Subject: Air gripper for our assembly cells

We build robot cells that pick up machined housings and hold them by the outside or from within. The housings vary too much in width for our short-stroke grippers. We need a compact, air-driven parallel gripper with two jaws, about 1,500 a year.

The jaws must open by at least 25 mm in total and keep the part's centre within 0.3 mm, measured at the jaws. At 5 bar we need at least 40 N per jaw, closing and opening, 12 mm beyond the jaw tips, and 25 N with our longest fingers, which reach 60 mm beyond them. Supply is 3 to 7 bar, the shop is dry and between -5 and 60 °C, and the gripper runs 60 cycles a minute. The cell deals with loss of air.

The robot's wrist allows 0.75 kg. The gripper may be 210 mm long at any jaw position, 40 mm deep and 95 mm high, without fingers and fittings.

It must fit what we have:
- Top plate: four M5 screws on 50 x 25 mm, and a 15 mm wide key standing just under 2 mm proud.
- Back plate: four M5 screws on 35 x 40 mm.
- Air: two G1/8 ports on one face.
- Fingers: shanks 12 mm wide and 32 mm long, each held by two M5 screws 20 mm apart.
- Position switches: magnetic, tripping at about 3 mT, for T-slots with a 5 mm mouth, 6.4 mm wide inside and 5.5 mm deep.

The maker will be a pneumatics firm with its own turning, milling, grinding, gear cutting, sheet metal work and assembly. It buys castings, extrusions, mouldings, heat treatment and coatings locally, and seals, bearings and fasteners from stock.

# The design

**What the brief asks of the mechanism**

Each jaw needs at least 12.5 mm of travel; I take 15 mm. The long finger is the hard case. It loads the jaw far below its guides, so the guides must resist tilting without eating the grip. The wrist limits mass, and the 40 mm depth limits how the cylinders can lie.

**1. Bore size: 40 N after friction**

A 20 mm bore with a 10 mm rod has π/4 × (20² − 10²) = 236 mm². At 5 bar that is 118 N, or 59 N a jaw before friction. A 16 mm bore with the same rod gives 61 N, or 31 N a jaw, and fails. At 7 bar a piston pushes with 165 N, so a jaw never sees more than 82 N in a steady grip.

**2. Two cylinders, one above the other**

Side by side, even the smallest bores that would give 40 N, about 18.5 mm, take 41 mm with a 4 mm web and no outer walls. That breaks the depth limit. Stacked 24 mm apart, two 20 mm bores fit a body 35 mm deep and 55 mm high.

**3. One working chamber in each bore**

One double-acting piston could drive both jaws. Its second chamber would need another sealed cover, and the rack would have to stay outside that seal. Even at 25 mm opening this adds about 20 mm of body and 80 g, which uses up nearly all the mass margin. Instead, the upper piston closes the jaws and the lower one opens them. Both have the same area, so inside and outside grip are equal.

**4. Keeping the jaws centred**

A slotted lever between the rods would need a 12 mm arm. At ±6.25 mm it pushes each rod sideways with 6.25/12 = 0.52 of the driving force. A 20° rack pushes with tan 20° = 0.36 throughout, so I choose racks cut into the rods and a pinion between them.

- Module 0.8 and 20 teeth give a 16 mm pitch diameter; 15 mm of travel turns the pinion 107°.
- Backlash is 0.1 mm at each rack, which moves the part's centre by 0.1 mm in all.
- The racks must pass into the left guides to keep the body short. Their teeth are topped on a round 0.35 mm off centre, so the edges clear the liner and the rod runs on the remaining 233° of its surface.

**5. Guiding a 60 mm finger**

Each jaw is bolted to one rod and slides on the other, which stops it turning. The rods run in lined bushes on the left and brass covers on the right, about 67 mm apart.

The right jaw's moment is at most 82 N × 130 mm = 10.7 N m. If the upper rod carried it alone, its weakest section would be the piston's pin hole, with about 7.5 N m on 48 mm³, or 160 MPa. Soft 420 stainless yields at about 345 MPa, but the hole's edge about doubles the stress at every grip, so fatigue there has to be worked out before release.

With a friction coefficient of 0.1 and 12 mm fingers, grip is 118 / (2 + 0.2 × (82 + 58)/67) = 49 N a jaw before seal and tooth losses. With 60 mm fingers the same sum gives 44 N.

**6. Jaws set by the finger shank**

A 12 mm pocket takes the 32 mm shank on an 8 mm floor with two M5 threads. The lower rod sits just above the pocket, 46 mm from the jaw tip. That sets the jaw at 80 mm and the gripper at 84 mm high. The jaw is 7075-T6. The M6 bolt clamps the rod's end with about 5 N m / (0.2 × 6 mm) = 4.2 kN on 35 mm², or 120 MPa, against a yield of about 500 MPa. It keeps the joint shut up to 4.2 kN × 61 mm³ / 35 mm² = 7.3 N m, short of the 10.7 N m above, so the share of the seat and the second rod, and the bolt's fatigue, are still to be calculated.

**7. Air in, and a soft landing**

Each G1/8 port is blind and feeds its chamber through a 1 mm hole. Choked flow limits the piston to about 0.58 × 343 m/s × 0.785/236 × 0.8 = 0.5 m/s. A 2.5 mm hole would allow over 3 m/s. A stroke still takes well under the half second available.

The idle piston lands on a 1.5 mm rubber ring, so the stop passes through the teeth. I estimate 310 N there: 310 / (5.5 × 0.8 × 0.32) = 220 MPa at the tooth root. Every full stroke repeats this, and the fatigue sum for pinion and racks is still missing.

**8. Sealing past the circlips**

The covers go in from the right and bear on circlips with 165 N each. The mouths are 21 mm, so seals pass the circlip grooves untouched and are squeezed only by a 30° cone into the 20 mm bore. The piston's pin hole lies on the vented side of its seals.

**9. Reaching the switches**

Each piston carries a magnet ring beside a T-slot. Bonded neodymium should give about 4.8 mT in the slot; ferrite, at about 1.9 mT, would not trip the switch.

**How each piece is made**

- **Body, 6061-T6:** extruded with T-slots and rough bores, then sawn, machined, honed and hard anodised. The section must stay constant along its length. A casting would risk pores in the sealing bores.
- **Jaws:** milled from flat bar and anodised black. The pocket ends in a cutter radius.
- **Rods:** turned, drilled, rack cut, induction hardened and ground. The threads stay soft.
- **Pinion, 16MnCr5:** turned, hobbed, case-hardened and ground between centres. The shoulders lie below the tooth roots so that the hob runs out.
- **Pistons and bushes, 6061-T6; covers, C360 brass:** turned from bar, with bore and outside in one chucking.
- **Dampers and label:** die-cut from NBR sheet and PET foil.
- **Bought:** 6901 bearings, composite liners, seals, guide and magnet rings, spring pins, circlips and screws.

**Order of assembly**

1. Press the liners into jaws and bushes. Fit the rings to the bushes, the seals and rings to the pistons, and the seals and dampers to the covers.
2. Slide each piston onto its rod and drive in the pin.
3. Seat the rear bearing; the rods block its way later.
4. Fit the bushes from the left and lock them with set screws.
5. Insert the rods from the right, then the covers and circlips.
6. Turn the racks to face each other. Fit the jaws and tighten their bolts, holding the rods by their flats.
7. Press the front bearing onto the pinion. Hold both jaws against equal spacers, slide the pinion into mesh and fit its circlip.
8. Test travel and leakage, then stick on the label.

**Check against the brief**

| Target | Verdict |
|---|---|
| Opening 25 mm | Met: 30 mm |
| Centre within 0.3 mm | Backlash gives 0.1 mm and guide play about 0.06 mm at the jaw tips; pitch errors and rod bending to be tested |
| 40 N at 12 mm, 5 bar | 49 N before seal and tooth losses; to be tested |
| 25 N at 60 mm, 5 bar | 44 N before seal and tooth losses; to be tested |
| Both grip directions | Met: equal piston areas |
| 3 to 7 bar, -5 to 60 °C | Seals are rated for 10 bar, and NBR for about -30 to 100 °C; leakage and low-pressure running to be tested |
| 60 cycles a minute | Met: 15 mm at 0.5 m/s takes 0.03 s, filling and venting about 0.1 s, of the 0.5 s a stroke has |
| 0.75 kg | Met by the bare gripper: about 0.67 kg; whether fingers and fittings count is to be asked |
| 210 x 40 x 95 mm | Met: 189 mm closed and 159 mm open, 35 mm deep, 84 mm high |
| Plates, ports, fingers, T-slots | Sizes met; the buyer's screws and fittings must suit the limits below |
| Switches at 3 mT | Estimated 4.8 mT; to be tested |
| 1,500 a year | About 6 a working day; machining times to be worked out and capacity to be confirmed |

Open until the buyer answers:
- If fingers and fittings count towards the 0.75 kg, about 80 g is left for them; heavier ones need a lighter gripper.
- Top screws may enter 5 mm, because the front pair breaks into a T-slot below. Back screws may enter 6 mm, because the upper bore is close.
- Port fittings may have studs up to 6.5 mm. The port floor is 0.8 mm from the bore.
- The first stroke after both ports were vented has no air cushion. It may load the teeth with about 750 N, or 530 MPa at the root by the sum in section 7. Either the cell gets a soft-start valve or the stop must be made softer.
- There are no rod wipers, so the gripper suits dry, clean work. If the housings bring chips or dust, wipers must be added.

design.py (build123d, millimetres) builds the pieces and their assembly, and ends with product, the parts list, where each made piece names the folder of its shop programs. Its other words: bodies: what moves as one, the first standing still; joins: how the copies of a body hold; joints: a tree, each at 0 in the pose drawn; flexible: thin and springy; stops: copies that meet at the end of a range; couples: gears, screws, belts and cables; order: each copy with the way it comes from, and how far; show: about six seconds of the product at work; stands: false if it is held, hung or bolted down; mounted: what a wall, door or bench holds; yearly: how many are made in a year; spec: the ratings, loads, sizes and flows of such a product.

FILE: design.py
"""Pneumatic parallel gripper with rack and pinion: 20 mm bore, 30 mm stroke, 3 to 7 bar."""
import math

from build123d import *


# Travel
STROKE, GAP_CLOSED = 15, 2  # of each jaw; from the body to a closed jaw
GAP = 11
PLAY = 0.03  # running and slip fits, taken off the shaft
EDGE, MOUTH, LEAD_IN = 0.3, 0.5, 30  # chamfers of edges and of bores; degrees of those that a seal passes
METRIC = {3: (0.5, 2.5), 5: (0.8, 4.2), 6: (1, 5)}  # thread: pitch, tap drill

# Body: x along the rods, z = 0 on the pinion's axis
BODY_L, BODY_W, BODY_H, BODY_TOP = 85, 35, 55, 26
BODY_CHAMFER, END_CHAMFER, DIE_R = 1, 0.8, 0.3
BORE, ROD_Z = 20, 12
SLOT_W, TOP_SLOT, BOTTOM_SLOT = 15, 2, 4  # the top slot takes a 15 mm locating key
T_Z, T_MOUTH, T_W, T_LIP, T_DEPTH = 17, 5, 6.4, 3, 5.5  # T-slots for 5 mm magnetic switches
MOUNT, MOUNT_SINK, TOP_HOLES = 5, 5.6, (50, 25)  # M5 mounting holes
TOP_THREAD, TOP_DRILL = 8.2, 9.5  # screws go in 5, all in full thread, and end 0.8 above the T-slot, where the front pair runs out
BACK_HOLES, BACK_Z = (35, 40), -1.5
BACK_THREAD, BACK_DRILL = 6.5, 7.4  # screws go in 6 at most; the upper pair ends 0.9 from the bore
PORT_X, PORT_Z = 23.5, 8
PORT_D, PORT_PITCH, PORT_DRILL, PORT_SINK = 9.728, 0.907, 8.8, 10  # G1/8, ISO 228
PORT_DEPTH = 6.7  # blind, 0.8 short of the bore; takes air fittings with studs to 6.5 long
PORT_THREAD, PORT_RELIEF = 4, 9.8  # the thread ends in an undercut, so that a stud runs free down to the floor
FEED_D, FEED_DEPTH = 1, 10  # from the port's floor into the bore; meters the air, so that a piston lands at about 0.5 m/s
SET_X, SET_D, SET_SINK = -37, 3, 3.6  # M3 holes for the set screws of the bushes
SET_L, SET_KEY, SET_SOCKET = 6, 1.5, 2  # ISO 4026; set just snug in the groove, with threadlocker
SET_Z = 11.2  # 0.8 off the rods' level, for a wall to the T-slots
COVER_BORE = 21  # for the cover's flange; piston seal and cover O-ring pass its circlip groove untouched, and a cone leads them into the bore
COVER_FLOAT = 0.2  # between cone and circlip; the air holds the cover on the circlip
LABEL_X, LABEL_W, LABEL_H, LABEL_R = 2.5, 15.5, 26, 4
LABEL_T = 0.2
RECESS, RECESS_GAP = 0.5, 0.25  # the label lies in a recess

# Pinion, its 6901 bearings and the DIN 472 circlips
PINION_X = -19.5
MODULE, TEETH, PRESSURE_ANGLE, BACKLASH = 0.8, 20, 20, 0.1
FACE, SHOULDER_D, RELIEF_W, RELIEF_D = 12, 13.8, 1, 11.4
TOOTH_CHAMFER = 0.8  # leads the teeth into the racks
FRONT_JOURNAL, REAR_JOURNAL = 12.005, 11.99  # k5, pressed on the bench; g6, slides into the rear bearing by hand
CENTRE_SINK = 4.6  # centre holes
PULLER, PULLER_THREAD, CENTRE_DEPTH = 3, 7, 9  # an M3 screw in the front centre draws out the pinion with its bearing
BEARING_ID, BEARING_OD, BEARING_W, INNER_RING_D = 12, 24, 6, 15.8
SHIELD_ID, SHIELD_D, SHIELD_SUNK, SHIELD_BEAD = 16.2, 21.5, 0.3, (19, 20)
BEARING_Y = 14.4  # outer faces of both bearings
SEAT_RELIEF_D, SEAT_RELIEF = 20, 0.6  # clears the rear inner ring
CLIP_T, CLIP_GROOVE, CLIP_SLOT = 1.2, 25.2, 1.3  # DIN 472 24 x 1.2
COVER_CLIP_T, COVER_CLIP_GROOVE, COVER_CLIP_SLOT, COVER_CLIP_EDGE = 1, 22, 1.1, 1.5  # DIN 472 21 x 1

# Jaws: x = 0 on the inner face, z = 0 at the tip
JAW_L, JAW_W, JAW_H, JAW_CHAMFER = 20, 16, 80, 8
UPPER_Z = 70
POCKET_W, POCKET_L, POCKET_FLOOR = 12, 32, 8  # seat of the user's finger
FINGER_HOLES = (7, 27)  # M5
BOLT, BOLT_HEAD, BOLT_KEY, BOLT_SOCKET, HEAD_BORE, HEAD_DEPTH = 6, 10, 5, 3.3, 11, 7  # ISO 4762 M6
BOLT_L, BOLT_HOLE = 20, 6.6  # tightened to 5 N m, with threadlocker
SEAT = 5  # depth of the rod in its jaw
LINER_OD, LINER_JOINT = 12, 0.2  # wrapped bushes 10 x 12, sold oversize and drawn as pressed into their H7 seats
JAW_LINER_L = 15

# Rods
ROD, ROD_CHAMFER, FLATS_AF, FLATS_L = 10, 0.8, 8, 4  # flats for an 8 mm spanner
RACK_GAPS, RACK_L, RACK_RAMP = 11, 28, 1
RACK_OFFSET = 0.35  # the teeth are topped off centre and pass through the liner untouched; the rod runs on the unbroken rest of its round
ROD_THREAD, ROD_DRILL = 14, 17
PIN_D, PIN_L, PIN_WALL, PIN_SLOT = 3, 16, 0.6, 0.36  # ISO 8752

# Bush, piston and cover along z; a groove is (start, width, diameter of its floor)
BUSH_L = 12
RING_W, RING_T, RING_PLAY = 2.3, 1.5, 0.1  # split wear rings for a groove 2.5 x 1.5
SET_GROOVE = (BODY_L / 2 + SET_X - 1.6, 3.2, 17)
BUSH_CORD, BUSH_RING_GROOVE = 1, (1.3, 1.5, 18.4)  # an O-ring outside the set screw takes up the bush's play and keeps the grease in
PISTON_D, PISTON_L, PISTON_PIN = 19.6, 16.5, 3
PISTON_SEAL_GROOVE, MAGNET_GROOVE = (5.5, 3, 14), (13, 2.5, 15)
WEAR_RING_GROOVE, ROD_ORING_GROOVE = (9.5, 2.5, BORE - 2 * RING_T), (10, 2, 12.4)
COVER_L, NOSE_D, NOSE_L = 15, 17, 3.5
SPIGOT_END, FLANGE_D = 9, 20.9  # the cover's spigot centres it in the bore and carries its O-ring
AIR_SLOT_W, AIR_SLOT = 3, 1  # across the nose: lets the air inside the damper while the piston rests on it
COVER_ORING_GROOVE, ROD_SEAL_GROOVE = (5.5, 2, 17.6), (10.5, 3, 14)
CORD, SEAL_H, LIP, MAGNET_D = 1.5, 2.5, 0.25, 19  # O-rings, U-cups and how far their lips stand out
DAMPER_ID, DAMPER_T = 10.5, 1.5  # end stops of rubber sheet

# Worked out
END, FRONT = BODY_L / 2, -BODY_W / 2
AXIS_Z, LOWER_Z = UPPER_Z - ROD_Z, UPPER_Z - 2 * ROD_Z
ROD_L = SEAT + BODY_L + 2 * (GAP_CLOSED + STROKE) + JAW_L  # flush with the far jaw when open
PITCH_R, PITCH = MODULE * TEETH / 2, math.pi * MODULE
TIP_R, ROOT_R = PITCH_R + MODULE, PITCH_R - 1.25 * MODULE
RACK_LINE = ROD_Z - PITCH_R  # pitch line above the rod's axis
SHOULDER_Y = BEARING_Y - BEARING_W
RECESS_SIZE, RECESS_R = (LABEL_W + 2 * RECESS_GAP, LABEL_H + 2 * RECESS_GAP), LABEL_R + RECESS_GAP
CONE_L = (COVER_BORE - BORE) / 2 / math.tan(math.radians(LEAD_IN))
COVER_CLIP_X = END - COVER_CLIP_EDGE - COVER_CLIP_T
COVER_X = COVER_CLIP_X - COVER_L
COVER_STEP = COVER_X + SPIGOT_END - COVER_FLOAT
PISTON_X = COVER_X - DAMPER_T - PISTON_L - STROKE / 2  # at mid stroke
SHIFT = GAP - GAP_CLOSED - STROKE / 2  # how far the jaws stand open from mid stroke
LOWER_START = -(END + GAP_CLOSED + STROKE / 2 + SEAT)  # left ends of the rods at mid stroke
UPPER_START = -LOWER_START - ROD_L
BASE = (Align.CENTER, Align.CENTER, Align.MIN)


def grid(size, v=0):
    """The four corners of a hole pattern."""
    return [(i * size[0] / 2, v + j * size[1] / 2) for i, j in ((-1, -1), (1, -1), (1, 1), (-1, 1))]


def ring(inside, outside, height, split=0):
    with BuildPart() as part:
        with BuildSketch():
            Circle(outside / 2)
            Circle(inside / 2, mode=Mode.SUBTRACT)
            if split:
                Rectangle(split, outside, align=(Align.CENTER, Align.MAX), mode=Mode.SUBTRACT)
        extrude(amount=height)
    return part.part


def rims(part, which):
    """The two smallest (0) or the two largest (-1) round edges."""
    return part.edges().filter_by(GeomType.CIRCLE).group_by(SortBy.RADIUS)[which]


def groove(sizes, mouth):
    """Turns a groove into the part in hand, from the diameter mouth to its floor."""
    start, width, floor = sizes
    with Locations((0, 0, start)):
        add(ring(*sorted((floor, mouth)), width), mode=Mode.SUBTRACT)


def body_outline():
    with BuildSketch() as outline:
        with Locations((0, BODY_TOP - BODY_H / 2)):
            Rectangle(BODY_W, BODY_H)
        chamfer(outline.vertices(), BODY_CHAMFER)
    return outline.sketch


def body_section(bore=BORE, slot_w=SLOT_W, slot_depth=TOP_SLOT):
    """The extruded section, in y and z."""
    with BuildSketch() as section:
        add(body_outline())
        corners = section.vertices()
        with Locations((0, BODY_TOP - BODY_H)):
            Rectangle(SLOT_W, 2 * BOTTOM_SLOT, mode=Mode.SUBTRACT)
        with Locations((FRONT, T_Z), (FRONT, -T_Z)):
            Rectangle(2 * T_DEPTH, T_MOUTH, mode=Mode.SUBTRACT)
            with Locations(((T_LIP + T_DEPTH) / 2, 0)):
                Rectangle(T_DEPTH - T_LIP, T_W, mode=Mode.SUBTRACT)
        fillet([v for v in section.vertices() if min(v.distance(c) for c in corners) > 0.1], DIE_R)
        with Locations((0, BODY_TOP)):
            Rectangle(slot_w, 2 * slot_depth, mode=Mode.SUBTRACT)
        with Locations((0, ROD_Z), (0, -ROD_Z)):
            Circle(bore / 2, mode=Mode.SUBTRACT)
    return section.sketch


def make_body():
    front, top = Plane.XZ.offset(-FRONT), Plane.XY.offset(BODY_TOP)
    with BuildPart() as body:
        with BuildSketch(Plane.YZ):
            add(body_outline())
        extrude(amount=END, both=True)
        chamfer(body.faces().filter_by(Axis.X).edges(), END_CHAMFER)
        with BuildSketch(Plane.YZ):
            add(body_section())
            chamfer(vertices().group_by(Axis.Y)[-1].sort_by(Axis.X)[1:3], EDGE)  # edges of the locating slot
        extrude(amount=END, both=True, mode=Mode.INTERSECT)
        # Cylinder bores: mouths, cover seats and circlip grooves
        for z in (ROD_Z, -ROD_Z):
            with Locations(Plane((-END, 0, z), z_dir=(-1, 0, 0))):
                CounterSinkHole(BORE / 2, BORE / 2 + MOUTH, 1, 2 * LEAD_IN)
            with Locations(Plane((END, 0, z), z_dir=(1, 0, 0))):
                CounterSinkHole(COVER_BORE / 2, COVER_BORE / 2 + MOUTH, END - COVER_STEP - CONE_L, 2 * LEAD_IN)
                with Locations((0, 0, COVER_STEP - END)):
                    Cone(BORE / 2, COVER_BORE / 2, CONE_L, align=BASE, mode=Mode.SUBTRACT)
                with Locations((0, 0, -COVER_CLIP_EDGE - COVER_CLIP_SLOT)):
                    Cylinder(COVER_CLIP_GROOVE / 2, COVER_CLIP_SLOT, align=BASE, mode=Mode.SUBTRACT)
        with Locations(front):
            with Locations((PINION_X, 0)):  # cross bore for both bearings
                CounterSinkHole(BEARING_OD / 2, BEARING_OD / 2 + EDGE, BEARING_Y - FRONT, 90)
                Hole(SEAT_RELIEF_D / 2, BEARING_Y - FRONT + SEAT_RELIEF)
                with Locations((0, 0, FRONT + BEARING_Y)):
                    Cylinder(CLIP_GROOVE / 2, CLIP_SLOT, align=BASE, mode=Mode.SUBTRACT)
            with Locations((PORT_X, PORT_Z), (PORT_X, -PORT_Z)):  # upper port closes, lower port opens
                CounterSinkHole(PORT_D / 2, PORT_SINK / 2, PORT_THREAD, 90)
                with Locations((0, 0, -PORT_DEPTH)):
                    Cylinder(PORT_RELIEF / 2, PORT_DEPTH - PORT_THREAD, align=BASE, mode=Mode.SUBTRACT)
                Hole(FEED_D / 2, FEED_DEPTH)
            with Locations((SET_X, SET_Z), (SET_X, -SET_Z)):
                CounterSinkHole(SET_D / 2, SET_SINK / 2, -FRONT, 90)
        with BuildSketch(front), Locations((LABEL_X, 0)):
            RectangleRounded(*RECESS_SIZE, RECESS_R)
        extrude(amount=-RECESS, mode=Mode.SUBTRACT)
        # Mounting holes
        with Locations(top), Locations(*grid(TOP_HOLES)):
            CounterSinkHole(MOUNT / 2, MOUNT_SINK / 2, TOP_THREAD, 90)
            Hole(METRIC[MOUNT][1] / 2, TOP_DRILL)
        with Locations(*[Plane((x, -FRONT, z), z_dir=(0, 1, 0)) for x, z in grid(BACK_HOLES, BACK_Z)]):
            CounterSinkHole(MOUNT / 2, MOUNT_SINK / 2, BACK_THREAD, 90)
            Hole(METRIC[MOUNT][1] / 2, BACK_DRILL)
    return body.part


def jaw(seat_z, guide_z):
    """Bolted to the rod at seat_z; slides on the rod at guide_z."""
    outer, inner = Plane.YZ.offset(JAW_L), Plane(origin=(0, 0, 0), x_dir=(0, -1, 0), z_dir=(-1, 0, 0))
    with BuildPart() as part:
        with BuildSketch(Plane.YZ):
            Rectangle(JAW_W, JAW_H, align=(Align.CENTER, Align.MIN))
            chamfer(vertices(), EDGE)
        extrude(amount=JAW_L)
        chamfer(part.faces().filter_by(Axis.X).edges(), EDGE)
        with BuildSketch(Plane.XZ):
            Polygon((JAW_L - JAW_CHAMFER, 0), (JAW_L, 0), (JAW_L, JAW_CHAMFER), align=None)
        extrude(amount=JAW_W, both=True, mode=Mode.SUBTRACT)
        with BuildSketch(outer):
            SlotCenterToCenter(2 * POCKET_L, POCKET_W, rotation=90)
        extrude(amount=POCKET_FLOOR - JAW_L, mode=Mode.SUBTRACT)
        with Locations(outer):
            with Locations((0, seat_z)):
                CounterSinkHole(HEAD_BORE / 2, HEAD_BORE / 2 + EDGE, HEAD_DEPTH, 90)
                Hole(BOLT_HOLE / 2)
            with Locations((0, guide_z)):
                CounterSinkHole(LINER_OD / 2, LINER_OD / 2 + EDGE, JAW_L, 90)
        with Locations(inner):
            with Locations((0, seat_z)):
                CounterSinkHole(ROD / 2, ROD / 2 + EDGE, SEAT, 90)
            with Locations((0, guide_z)):
                CounterSinkHole(LINER_OD / 2, LINER_OD / 2 + EDGE, JAW_L, 90)
            with Locations(*[(0, z) for z in FINGER_HOLES]):
                CounterSinkHole(MOUNT / 2, MOUNT_SINK / 2, JAW_L, 90)
    return part.part


def make_right_jaw():
    return jaw(UPPER_Z, LOWER_Z)


def make_left_jaw():
    return jaw(LOWER_Z, UPPER_Z)


def rod_places(start):
    """The rack's middle and the pin hole, from the left end of the rod."""
    return PINION_X - start, PISTON_X + PISTON_PIN - start


def rack_top():
    """Radius and x of the round that tops the teeth, from the rack's middle and RACK_OFFSET below the rod's axis."""
    crest, clear, half = RACK_LINE + MODULE + RACK_OFFSET, ROD / 2 + RACK_OFFSET, RACK_L / 2
    return [(clear, -half - RACK_RAMP), (crest, -half), (crest, half), (clear, half + RACK_RAMP)]


def rod(start, bolted):
    """Along x from its left end, rack up. bolted: x of the tapped end; the other end has the flats."""
    rack_x, pin_x = rod_places(start)
    slope, dedendum = math.tan(math.radians(PRESSURE_ANGLE)), PITCH_R - ROOT_R
    with BuildPart() as part:
        with BuildSketch(Plane.YZ):
            Circle((ROD - PLAY) / 2)
        extrude(amount=ROD_L)
        for x, size in ((bolted, EDGE), (ROD_L - bolted, ROD_CHAMFER)):  # the tapped end keeps a wide face to bear in its jaw
            chamfer(part.edges().filter_by(GeomType.CIRCLE).sort_by_distance((x, 0, 0))[0], size)
        with Locations(*[(ROD_L - bolted, side * (FLATS_AF + ROD) / 2, 0) for side in (-1, 1)]):
            Box(2 * FLATS_L, ROD, ROD, mode=Mode.SUBTRACT)
        with BuildSketch(Plane.XZ), Locations((rack_x, RACK_LINE)), GridLocations(PITCH, 0, RACK_GAPS, 1):
            Trapezoid(PITCH / 2 + 2 * dedendum * slope, 2 * dedendum, 90 - PRESSURE_ANGLE, rotation=180)
        extrude(amount=ROD, both=True, mode=Mode.SUBTRACT)
        with BuildSketch(Plane.XY.offset(-RACK_OFFSET)):
            Polygon(*[(rack_x + x, r) for r, x in rack_top()], align=None)
        revolve(axis=Axis((0, 0, -RACK_OFFSET), (1, 0, 0)), mode=Mode.SUBTRACT)
        with Locations((pin_x, 0, 0)):
            Hole(PIN_D / 2)
        with Locations(Plane((bolted, 0, 0), z_dir=(1 if bolted else -1, 0, 0))):
            CounterSinkHole(BOLT / 2, BOLT_HOLE / 2, ROD_THREAD, 90)
            Hole(METRIC[BOLT][1] / 2, ROD_DRILL)
    return part.part


def make_upper_rod():
    return rod(UPPER_START, ROD_L)


def make_lower_rod():
    return rod(LOWER_START, 0)


def flank(r, side):
    """The point of a tooth's involute at radius r; the tooth points along x."""
    involute = lambda a: math.tan(a) - a
    pressure = math.radians(PRESSURE_ANGLE)
    half = (PITCH / 2 - BACKLASH) / (2 * PITCH_R) + involute(pressure) - involute(math.acos(min(PITCH_R * math.cos(pressure) / r, 1)))
    return r * math.cos(half), side * r * math.sin(half)


def make_pinion():
    base_r = PITCH_R * math.cos(math.radians(PRESSURE_ANGLE))
    with BuildSketch() as tooth:
        with BuildLine():
            for side in (-1, 1):
                ThreePointArc(*[flank(r, side) for r in (base_r, PITCH_R, TIP_R)])
                Line(flank(ROOT_R - MODULE, side), flank(base_r, side))
            ThreePointArc(flank(TIP_R, -1), (TIP_R, 0), flank(TIP_R, 1))
            Line(flank(ROOT_R - MODULE, -1), flank(ROOT_R - MODULE, 1))
        make_face()
    with BuildPart() as pinion:
        with BuildSketch():
            Circle(ROOT_R)
            with PolarLocations(0, TEETH):
                add(tooth.sketch)
        extrude(amount=FACE / 2, both=True)
        with BuildSketch(Plane.XZ), Locations((TIP_R, FACE / 2), (TIP_R, -FACE / 2)):
            RegularPolygon(TOOTH_CHAMFER, 4)
        revolve(axis=Axis.Z, mode=Mode.SUBTRACT)
        Cylinder(SHOULDER_D / 2, 2 * SHOULDER_Y)
        for end, journal in ((Plane.XY, FRONT_JOURNAL), (Plane.YX, REAR_JOURNAL)):
            with Locations(end):
                Cylinder(journal / 2, BEARING_Y, align=BASE)
                groove((SHOULDER_Y, RELIEF_W, RELIEF_D), SHOULDER_D)
            chamfer(pinion.edges().sort_by(Axis(end.origin, end.z_dir))[-1], MOUTH)
            with Locations(end.offset(BEARING_Y)):
                CounterSinkHole(METRIC[PULLER][1] / 2, CENTRE_SINK / 2, CENTRE_DEPTH, 60)
        with Locations((0, 0, BEARING_Y)):
            Hole(PULLER / 2, PULLER_THREAD)
    return pinion.part


def make_rod_bush():
    with BuildPart() as bush:
        add(ring(LINER_OD, BORE - PLAY, BUSH_L))
        chamfer(rims(bush, 0), EDGE)
        chamfer(rims(bush, -1), MOUTH)
        groove(SET_GROOVE, BORE)
        groove(BUSH_RING_GROOVE, BORE)
    return bush.part


def make_piston():
    with BuildPart() as piston:
        add(ring(ROD, PISTON_D, PISTON_L))
        chamfer(rims(piston, 0), EDGE)
        chamfer(rims(piston, -1), MOUTH)
        for sizes in (PISTON_SEAL_GROOVE, MAGNET_GROOVE, WEAR_RING_GROOVE):
            groove(sizes, BORE)
        groove(ROD_ORING_GROOVE, ROD - 1)
        with Locations(Plane.YZ), Locations((0, PISTON_PIN)):
            Hole(PIN_D / 2)
    return piston.part


def cover_outline():
    """Radius and z of the outside, from the nose to the outer face."""
    spigot, flange = (BORE - PLAY) / 2, FLANGE_D / 2
    cone = (flange - spigot) / math.tan(math.radians(LEAD_IN))
    return [(NOSE_D / 2, 0), (NOSE_D / 2, NOSE_L), (spigot, NOSE_L), (spigot, SPIGOT_END), (flange, SPIGOT_END + cone), (flange, COVER_L - EDGE), (flange - EDGE, COVER_L)]


def make_rod_cover():
    with BuildPart() as cover:
        with BuildSketch(Plane.XZ):
            Polygon((ROD / 2, 0), *cover_outline(), (ROD / 2, COVER_L), align=None)
        revolve(axis=Axis.Z)
        chamfer(rims(cover, 0), EDGE)
        groove(COVER_ORING_GROOVE, COVER_BORE)
        groove(ROD_SEAL_GROOVE, ROD - 1)
        Box(AIR_SLOT_W, BORE, AIR_SLOT, align=BASE, mode=Mode.SUBTRACT)
    return cover.part


def make_damper():
    return ring(DAMPER_ID, NOSE_D, DAMPER_T)


def make_label():
    with BuildPart() as label:
        with BuildSketch():
            RectangleRounded(LABEL_W, LABEL_H, LABEL_R)
        extrude(amount=LABEL_T)
    return label.part


# Bought parts
def make_bearing_inner():
    with BuildPart() as inner:
        add(ring(BEARING_ID, INNER_RING_D, BEARING_W))
        chamfer(rims(inner, 0), EDGE)
    return inner.part


def make_bearing_outer():
    with BuildPart() as outer:
        add(ring(SHIELD_ID, BEARING_OD, BEARING_W))
        chamfer(rims(outer, -1), EDGE)
        with Locations(Plane.XY, Plane.YX.offset(-BEARING_W)):  # pressed shields with a bead
            Cylinder(SHIELD_D / 2, SHIELD_SUNK, align=BASE, mode=Mode.SUBTRACT)
            add(ring(*SHIELD_BEAD, 2 * SHIELD_SUNK), mode=Mode.SUBTRACT)
    return outer.part


def circlip(groove_d, thickness, lug, width, gap, hole=2):
    """DIN 472, as it sits in its groove; the gap is at -y."""
    outer = groove_d / 2
    reach, across = outer - lug + hole, gap / 2 + hole
    turn = math.asin(across / reach)
    with BuildPart() as clip:
        with BuildSketch() as flat:
            Circle(outer + width)
            with Locations((0, -0.2 * width)):
                Circle(outer - 0.8 * width, mode=Mode.SUBTRACT)
            with Locations(Rot(0, 0, math.degrees(turn))), Locations((-gap / 4, -outer)):
                Rectangle(2 * hole + gap / 2, 2 * lug)
            mirror(about=Plane.YZ)
            Circle(outer, mode=Mode.INTERSECT)
            Rectangle(gap, 2 * outer, align=(Align.CENTER, Align.MAX), mode=Mode.SUBTRACT)
            fillet(flat.vertices(), 0.2 * width)
            with Locations(*[(side * across, -reach * math.cos(turn)) for side in (-1, 1)]):
                Circle(hole / 2, mode=Mode.SUBTRACT)
        extrude(amount=thickness)
    return clip.part


def make_bearing_circlip():
    return circlip(CLIP_GROOVE, CLIP_T, lug=4.4, width=2.6, gap=5.2)


def make_cover_circlip():
    return circlip(COVER_CLIP_GROOVE, COVER_CLIP_T, lug=4.2, width=2.4, gap=5)

def liner(length):
    with BuildPart() as part:
        add(ring(ROD, LINER_OD, length, split=LINER_JOINT))
        chamfer(part.edges().filter_by(GeomType.CIRCLE), LINER_JOINT)
    return part.part


def make_jaw_liner():
    return liner(JAW_LINER_L)


def make_bush_liner():
    return liner(BUSH_L)


def u_cup(inside, outside):
    """Heel on z = 0, lips toward +z and the pressure, drawn as they stand before fitting."""
    a, b = inside / 2, outside / 2
    middle, wall = (a + b) / 2, (b - a) / 3
    with BuildPart() as seal:
        with BuildSketch(Plane.XZ):
            Polygon((a, 0), (b, 0), (b + LIP, 0.8 * SEAL_H), (b, SEAL_H), (b - wall / 2, SEAL_H), (middle, SEAL_H / 2),
                    (a + wall / 2, SEAL_H), (a, SEAL_H), (a - LIP, 0.8 * SEAL_H), align=None)
        revolve(axis=Axis.Z)
    return seal.part


def make_piston_seal():
    return u_cup(PISTON_SEAL_GROOVE[2], BORE)


def make_rod_seal():
    return u_cup(ROD, ROD_SEAL_GROOVE[2])


def o_ring(inside, cord=CORD):
    with BuildPart() as part:
        Torus((inside + cord) / 2, cord / 2)
    return part.part


def make_rod_o_ring():
    return o_ring(ROD)


def make_cover_o_ring():
    return o_ring(BORE - 2 * CORD)


def make_bush_ring():
    return o_ring(BORE - 2 * BUSH_CORD, BUSH_CORD)


def make_wear_ring():
    return ring(BORE - 2 * RING_T, BORE - RING_PLAY, RING_W, split=1)


def make_magnet_ring():
    return ring(MAGNET_GROOVE[2], MAGNET_D, RING_W, split=0.5)


def make_spring_pin():
    with BuildPart() as pin:
        Cylinder(PIN_D / 2, PIN_L)
        chamfer(pin.edges().filter_by(GeomType.CIRCLE), EDGE)
        Hole(PIN_D / 2 - PIN_WALL)
        Box(PIN_SLOT, PIN_D, PIN_L, align=(Align.CENTER, Align.MAX, Align.CENTER), mode=Mode.SUBTRACT)
    return pin.part


def make_jaw_bolt():
    with BuildPart() as bolt:
        Cylinder(BOLT_HEAD / 2, BOLT, align=BASE)
        chamfer(bolt.edges().sort_by(Axis.Z)[-1], MOUTH)
        with Locations((0, 0, -BOLT_L)):
            Cylinder(BOLT / 2, BOLT_L, align=BASE)
        chamfer(bolt.edges().sort_by(Axis.Z)[0], MOUTH)
        with BuildSketch(Plane.XY.offset(BOLT)):
            RegularPolygon(BOLT_KEY / 2, 6, major_radius=False)
        extrude(amount=-BOLT_SOCKET, mode=Mode.SUBTRACT)
    return bolt.part


def make_set_screw():
    with BuildPart() as screw:
        with Locations((0, 0, -SET_L)):
            Cylinder(SET_D / 2, SET_L, align=BASE)
        chamfer(screw.edges().sort_by(Axis.Z)[0], EDGE)
        with BuildSketch():
            RegularPolygon(SET_KEY / 2, 6, major_radius=False)
        extrude(amount=-SET_SOCKET, mode=Mode.SUBTRACT)
    return screw.part


def along(x, z):
    """A place on a rod's axis, with the piece's z along +x."""
    return Location((x, 0, z), (0, 90, 0))


def facing(x, y, z):
    """A place with the piece's z toward the front."""
    return Location((x, y, z), (90, 0, 0))


def centred(sizes, width=0):
    """Where a ring of that width starts, in the middle of its groove."""
    return Pos(0, 0, sizes[0] + (sizes[1] - width) / 2)


if __name__ == "__main__":
    levels = (UPPER_Z, LOWER_Z)  # copies -1 belong to the upper bore, copies -2 to the lower
    jaws = [Location((END + GAP, 0, 0)), Location((-END - GAP, 0, 0), (0, 0, 180))]
    pistons = [along(PISTON_X + SHIFT, UPPER_Z), along(PISTON_X - SHIFT, LOWER_Z)]
    bushes, covers = [along(-END, z) for z in levels], [along(COVER_X, z) for z in levels]
    bearings = [facing(PINION_X, y, AXIS_Z) for y in (-SHOULDER_Y, BEARING_Y)]
    assembly = Compound(children=[
        Location((0, 0, AXIS_Z)) * make_body(),  # Body-1
        jaws[0] * make_right_jaw(),  # Right jaw-1
        jaws[1] * make_left_jaw(),  # Left jaw-1
        Location((UPPER_START + SHIFT, 0, UPPER_Z), (180, 0, 0)) * make_upper_rod(),  # Upper rod-1
        Location((LOWER_START - SHIFT, 0, LOWER_Z)) * make_lower_rod(),  # Lower rod-1
        *[at * along(JAW_L - HEAD_DEPTH, z) * make_jaw_bolt() for at, z in zip(jaws, levels)],  # Jaw bolt
        *[at * along(JAW_L - JAW_LINER_L, z) * Rot(0, 0, 180) * make_jaw_liner() for at, z in zip(jaws, levels[::-1])],  # Jaw liner
        *[at * make_rod_bush() for at in bushes],  # Rod bush
        *[at * Rot(0, 0, 180) * make_bush_liner() for at in bushes],  # Bush liner
        *[at * centred(BUSH_RING_GROOVE) * make_bush_ring() for at in bushes],  # Bush ring
        *[facing(SET_X, -SET_GROOVE[2] / 2 - SET_L, AXIS_Z + z) * make_set_screw() for z in (SET_Z, -SET_Z)],  # Set screw
        *[at * make_piston() for at in pistons],  # Piston
        *[at * Location((0, 0, PISTON_PIN), (0, 90, 0)) * Rot(0, 0, 90) * make_spring_pin() for at in pistons],  # Spring pin
        *[at * centred(ROD_ORING_GROOVE) * make_rod_o_ring() for at in pistons],  # Rod O-ring
        *[at * Pos(0, 0, PISTON_SEAL_GROOVE[0]) * make_piston_seal() for at in pistons],  # Piston seal
        *[at * centred(MAGNET_GROOVE, RING_W) * Rot(0, 0, 180) * make_magnet_ring() for at in pistons],  # Magnet ring
        *[at * centred(WEAR_RING_GROOVE, RING_W) * make_wear_ring() for at in pistons],  # Wear ring
        *[at * make_rod_cover() for at in covers],  # Rod cover
        *[at * centred(COVER_ORING_GROOVE) * make_cover_o_ring() for at in covers],  # Cover O-ring
        *[at * Location((0, 0, sum(ROD_SEAL_GROOVE[:2])), (180, 0, 0)) * make_rod_seal() for at in covers],  # Rod seal
        *[at * Pos(0, 0, -DAMPER_T) * make_damper() for at in covers],  # Damper
        *[along(COVER_CLIP_X, z) * make_cover_circlip() for z in levels],  # Cover circlip
        facing(PINION_X, 0, AXIS_Z) * Rot(0, 0, -math.degrees(SHIFT / PITCH_R)) * make_pinion(),  # Pinion-1
        *[at * make_bearing_inner() for at in bearings],  # Bearing inner ring
        *[at * make_bearing_outer() for at in bearings],  # Bearing outer ring
        facing(PINION_X, -BEARING_Y - CLIP_SLOT + CLIP_T, AXIS_Z) * Rot(0, 0, 10) * make_bearing_circlip(),  # Bearing circlip-1
        facing(LABEL_X, FRONT + RECESS, AXIS_Z) * make_label(),  # Label-1
    ])

TO_CLOSED, TO_OPEN = GAP_CLOSED - GAP, GAP_CLOSED + STROKE - GAP
LEFT, RIGHT, AHEAD = [-1, 0, 0], [1, 0, 0], [0, -1, 0]
SIDES = ((1, "Upper rod-1", "Right jaw-1", RIGHT), (2, "Lower rod-1", "Left jaw-1", LEFT))
ON_ROD = ("Piston", "Spring pin", "Rod O-ring", "Piston seal", "Magnet ring", "Wear ring", "Jaw bolt", "Jaw liner")
ALUMINIUM, JAW_ALLOY, BLACK = "aluminium 6061-T6", "aluminium 7075-T6", "#26272c anodised aluminium"
RUBBER = {"material": "rubber NBR", "finish": "black rubber"}
LINER = {"material": "mild steel strip with sintered bronze and PTFE lining", "finish": "tin-plated steel"}
CIRCLIP = {"material": "spring steel", "finish": "blackened spring steel", "flexible": True}


def put(copy, way, travel):
    return {"put": copy if isinstance(copy, list) else [copy], "from": way, "travel": travel}


def bearing(n):
    return [f"Bearing inner ring-{n}", f"Bearing outer ring-{n}"]


product = {
    "name": "Pneumatic parallel gripper, rack and pinion",
    "yearly": 1500,
    "pieces": {
        "Body": {"folder": "body", "material": ALUMINIUM, "finish": "#6f6a60 hard anodised aluminium"},
        "Right jaw": {"folder": "right_jaw", "material": JAW_ALLOY, "finish": BLACK},
        "Left jaw": {"folder": "left_jaw", "material": JAW_ALLOY, "finish": BLACK},
        "Upper rod": {"folder": "upper_rod", "material": "stainless steel 420", "finish": "stainless steel"},
        "Lower rod": {"folder": "lower_rod", "material": "stainless steel 420", "finish": "stainless steel"},
        "Pinion": {"folder": "pinion", "material": "case-hardening steel 16MnCr5", "finish": "bright steel"},
        "Piston": {"folder": "piston", "material": ALUMINIUM, "finish": "anodised aluminium"},
        "Rod bush": {"folder": "rod_bush", "material": ALUMINIUM, "finish": BLACK},
        "Rod cover": {"folder": "rod_cover", "material": "brass C360", "finish": "brass"},
        "Damper": {"folder": "damper", **RUBBER},
        "Label": {"folder": "label", "material": "PET", "finish": "black plastic"},
        "Jaw bolt": {"bought": "ISO4762 M6x20", "finish": "nickel"},
        "Set screw": {"bought": "ISO4026 M3x6", "finish": "blackened steel"},
        "Jaw liner": {"bought": "wrapped composite bush 10 x 12 x 15", **LINER, "grams": 3.9},
        "Bush liner": {"bought": "wrapped composite bush 10 x 12 x 12", **LINER, "grams": 3.1},
        "Bush ring": {"bought": "ORING 18x1", **RUBBER},
        "Wear ring": {"bought": "split guide ring 20 x 17 x 2.3, acetal", "material": "acetal (POM)", "finish": "#5fc8c0 plastic", "flexible": True},
        "Magnet ring": {"bought": "split piston magnet ring 19 x 15 x 2.3, neodymium bonded in rubber, 0.6 T, magnetised along", "material": "rubber NBR", "finish": "dark grey rubber", "grams": 1.3},
        "Spring pin": {"bought": "slotted spring pin ISO 8752 3 x 16, heavy duty, 6.32 kN", "material": "spring steel", "finish": "oiled spring steel", "grams": 0.528, "flexible": True},
        "Rod O-ring": {"bought": "ORING 10x1.5", **RUBBER},
        "Cover O-ring": {"bought": "ORING 17x1.5", **RUBBER},
        "Piston seal": {"bought": "pneumatic piston seal 14 x 20 x 2.5, NBR u-cup, 10 bar", "material": "rubber NBR", "finish": "blue rubber"},
        "Rod seal": {"bought": "pneumatic rod seal 10 x 14 x 2.5, NBR u-cup, 10 bar", "material": "rubber NBR", "finish": "blue rubber"},
        "Bearing inner ring": {"bought": "BEARING 6901", "material": "bearing steel 100Cr6", "finish": "polished steel"},
        "Bearing outer ring": {"bought": "BEARING 6901", "material": "bearing steel 100Cr6", "finish": "polished steel"},  # 6901-2Z, both shields on this ring
        "Bearing circlip": {"bought": "bore circlip DIN 472 24 x 1.2, groove 25.2 x 1.3", **CIRCLIP, "grams": 1.4},
        "Cover circlip": {"bought": "bore circlip DIN 472 21 x 1, groove 22 x 1.1", **CIRCLIP, "grams": 0.9},
    },
    "bodies": {
        "frame": ["Body-1"],
        "upper": ["Upper rod-1", "Right jaw-1", *[f"{name}-1" for name in ON_ROD]],
        "lower": ["Lower rod-1", "Left jaw-1", *[f"{name}-2" for name in ON_ROD]],
        "pinion": ["Pinion-1", "Bearing inner ring-1", "Bearing inner ring-2"],
    },
    "joins": [["Label-1", "Body-1", "glue"], ["Bearing inner ring-1", "Pinion-1", "press"], *[join for n, rod_name, jaw_name, _ in SIDES for join in (
        [f"Jaw liner-{n}", jaw_name, "press"],
        [f"Bush liner-{n}", f"Rod bush-{n}", "press"],
        [f"Spring pin-{n}", rod_name, "press"],
        [f"Spring pin-{n}", f"Piston-{n}", "press"],
        [f"Damper-{n}", f"Rod cover-{n}", "glue"],
        [f"Jaw bolt-{n}", rod_name, "glue"],  # threadlocker
        [f"Set screw-{n}", "Body-1", "glue"])]],  # threadlocker
    "joints": [
        {"name": "right jaw", "type": "slide", "on": "frame", "moves": "upper", "at": [0, 0, UPPER_Z], "axis": RIGHT, "range": [TO_CLOSED, TO_OPEN]},
        {"name": "pinion", "type": "hinge", "on": "frame", "moves": "pinion", "at": [PINION_X, 0, AXIS_Z], "axis": [0, 1, 0], "range": [math.degrees(at / PITCH_R) for at in (TO_CLOSED, TO_OPEN)]},
        {"name": "left jaw", "type": "slide", "on": "frame", "moves": "lower", "at": [0, 0, LOWER_Z], "axis": LEFT, "range": [TO_CLOSED, TO_OPEN]},
    ],
    "couples": [
        {"follows": "pinion", "drive": "right jaw", "ratio": math.degrees(1 / PITCH_R), "between": ["Pinion-1", "Upper rod-1"]},
        {"follows": "left jaw", "drive": "pinion", "ratio": math.radians(PITCH_R), "between": ["Lower rod-1", "Pinion-1"]},
    ],
    "stops": [
        {"joint": "right jaw", "at": TO_OPEN, "between": ["Piston-1", "Damper-1"]},
        {"joint": "right jaw", "at": TO_CLOSED, "between": ["Piston-2", "Damper-2"]},
    ],
    "order": [
        *[group for n, rod_name, jaw_name, out in SIDES for group in (
            {"group": f"jaw {n}", "steps": [{"put": [jaw_name]}, put(f"Jaw liner-{n}", out, 20)]},
            {"group": f"bush {n}", "steps": [{"put": [f"Rod bush-{n}"]}, put(f"Bush liner-{n}", LEFT, 15), put(f"Bush ring-{n}", LEFT, 5)]},
            {"group": f"piston {n}", "steps": [{"put": [f"Piston-{n}"]}, put(f"Rod O-ring-{n}", RIGHT, 8), put(f"Piston seal-{n}", LEFT, 12),
                                               put(f"Wear ring-{n}", RIGHT, 10), put(f"Magnet ring-{n}", RIGHT, 8)]},
            {"group": f"rod {n}", "steps": [{"put": [rod_name]}, put(f"@piston {n}", RIGHT, 95), put(f"Spring pin-{n}", [0, 0, 1], 22)]},
            {"group": f"cover {n}", "steps": [{"put": [f"Rod cover-{n}"]}, put(f"Rod seal-{n}", RIGHT, 8), put(f"Cover O-ring-{n}", LEFT, 10), put(f"Damper-{n}", LEFT, 5)]})],
        {"group": "pinion", "steps": [{"put": ["Pinion-1"]}, put(bearing(1), AHEAD, 10)]},
        {"put": ["Body-1"]},
        put(bearing(2), AHEAD, 40),
        *[step for n in (1, 2) for step in (
            put(f"@bush {n}", LEFT, 20), put(f"Set screw-{n}", AHEAD, 15), put(f"@rod {n}", RIGHT, 135),
            put(f"@cover {n}", RIGHT, 70), put(f"Cover circlip-{n}", RIGHT, 50))],
        *[step for n, _, _, out in SIDES for step in (put(f"@jaw {n}", out, 40), put(f"Jaw bolt-{n}", out, 30))],
        put("@pinion", AHEAD, 40),  # the jaws keep the racks facing it, and equal spacers between jaws and body time them
        put("Bearing circlip-1", AHEAD, 8),
        put("Label-1", AHEAD, 5),
    ],
    "show": [{"move": {"right jaw": at}, "seconds": 1.2} for at in (TO_OPEN, TO_CLOSED, TO_OPEN, TO_CLOSED, 0)],
    "stands": False,
    "mounted": ["Body-1"],
    "spec": {
        "size": [2 * (END + 2 * (GAP_CLOSED + STROKE) - GAP + JAW_L), BODY_W, AXIS_Z + BODY_TOP],
        "grams": 670,
        "mates": [["Body-1", "G1/8"], ["Body-1", "M5"], ["Left jaw-1", "M5"], ["Right jaw-1", "M5"]],
        # One piston gives 118 N at 5 bar, shared by both jaws; each jaw grips with 68 N at 7 bar, on a 12 mm finger
        "work": [{"drive": "right jaw", "by": "fluid", "out": "left jaw", "travel": STROKE, "newtons": 49, "rated": 118}],
        "loads": [{"in": "Body-1", "bar": 7}, {"on": "Right jaw-1", "newtons": 68, "way": RIGHT, "at": [END + GAP, 0, -12]},
                  {"on": "Left jaw-1", "newtons": 68, "way": LEFT, "at": [-END - GAP, 0, -12]}],
        # Each port fills and empties its own closed chamber; "out" is a point in that chamber
        "flows": [{"of": "air", "bar": 7, "in": [PORT_X, FRONT + 1, AXIS_Z + side * PORT_Z], "out": [COVER_X, 0, AXIS_Z + side * (ROD_Z + (BORE + NOSE_D) / 4)], "bore": FEED_D} for side in (1, -1)],
    },
}
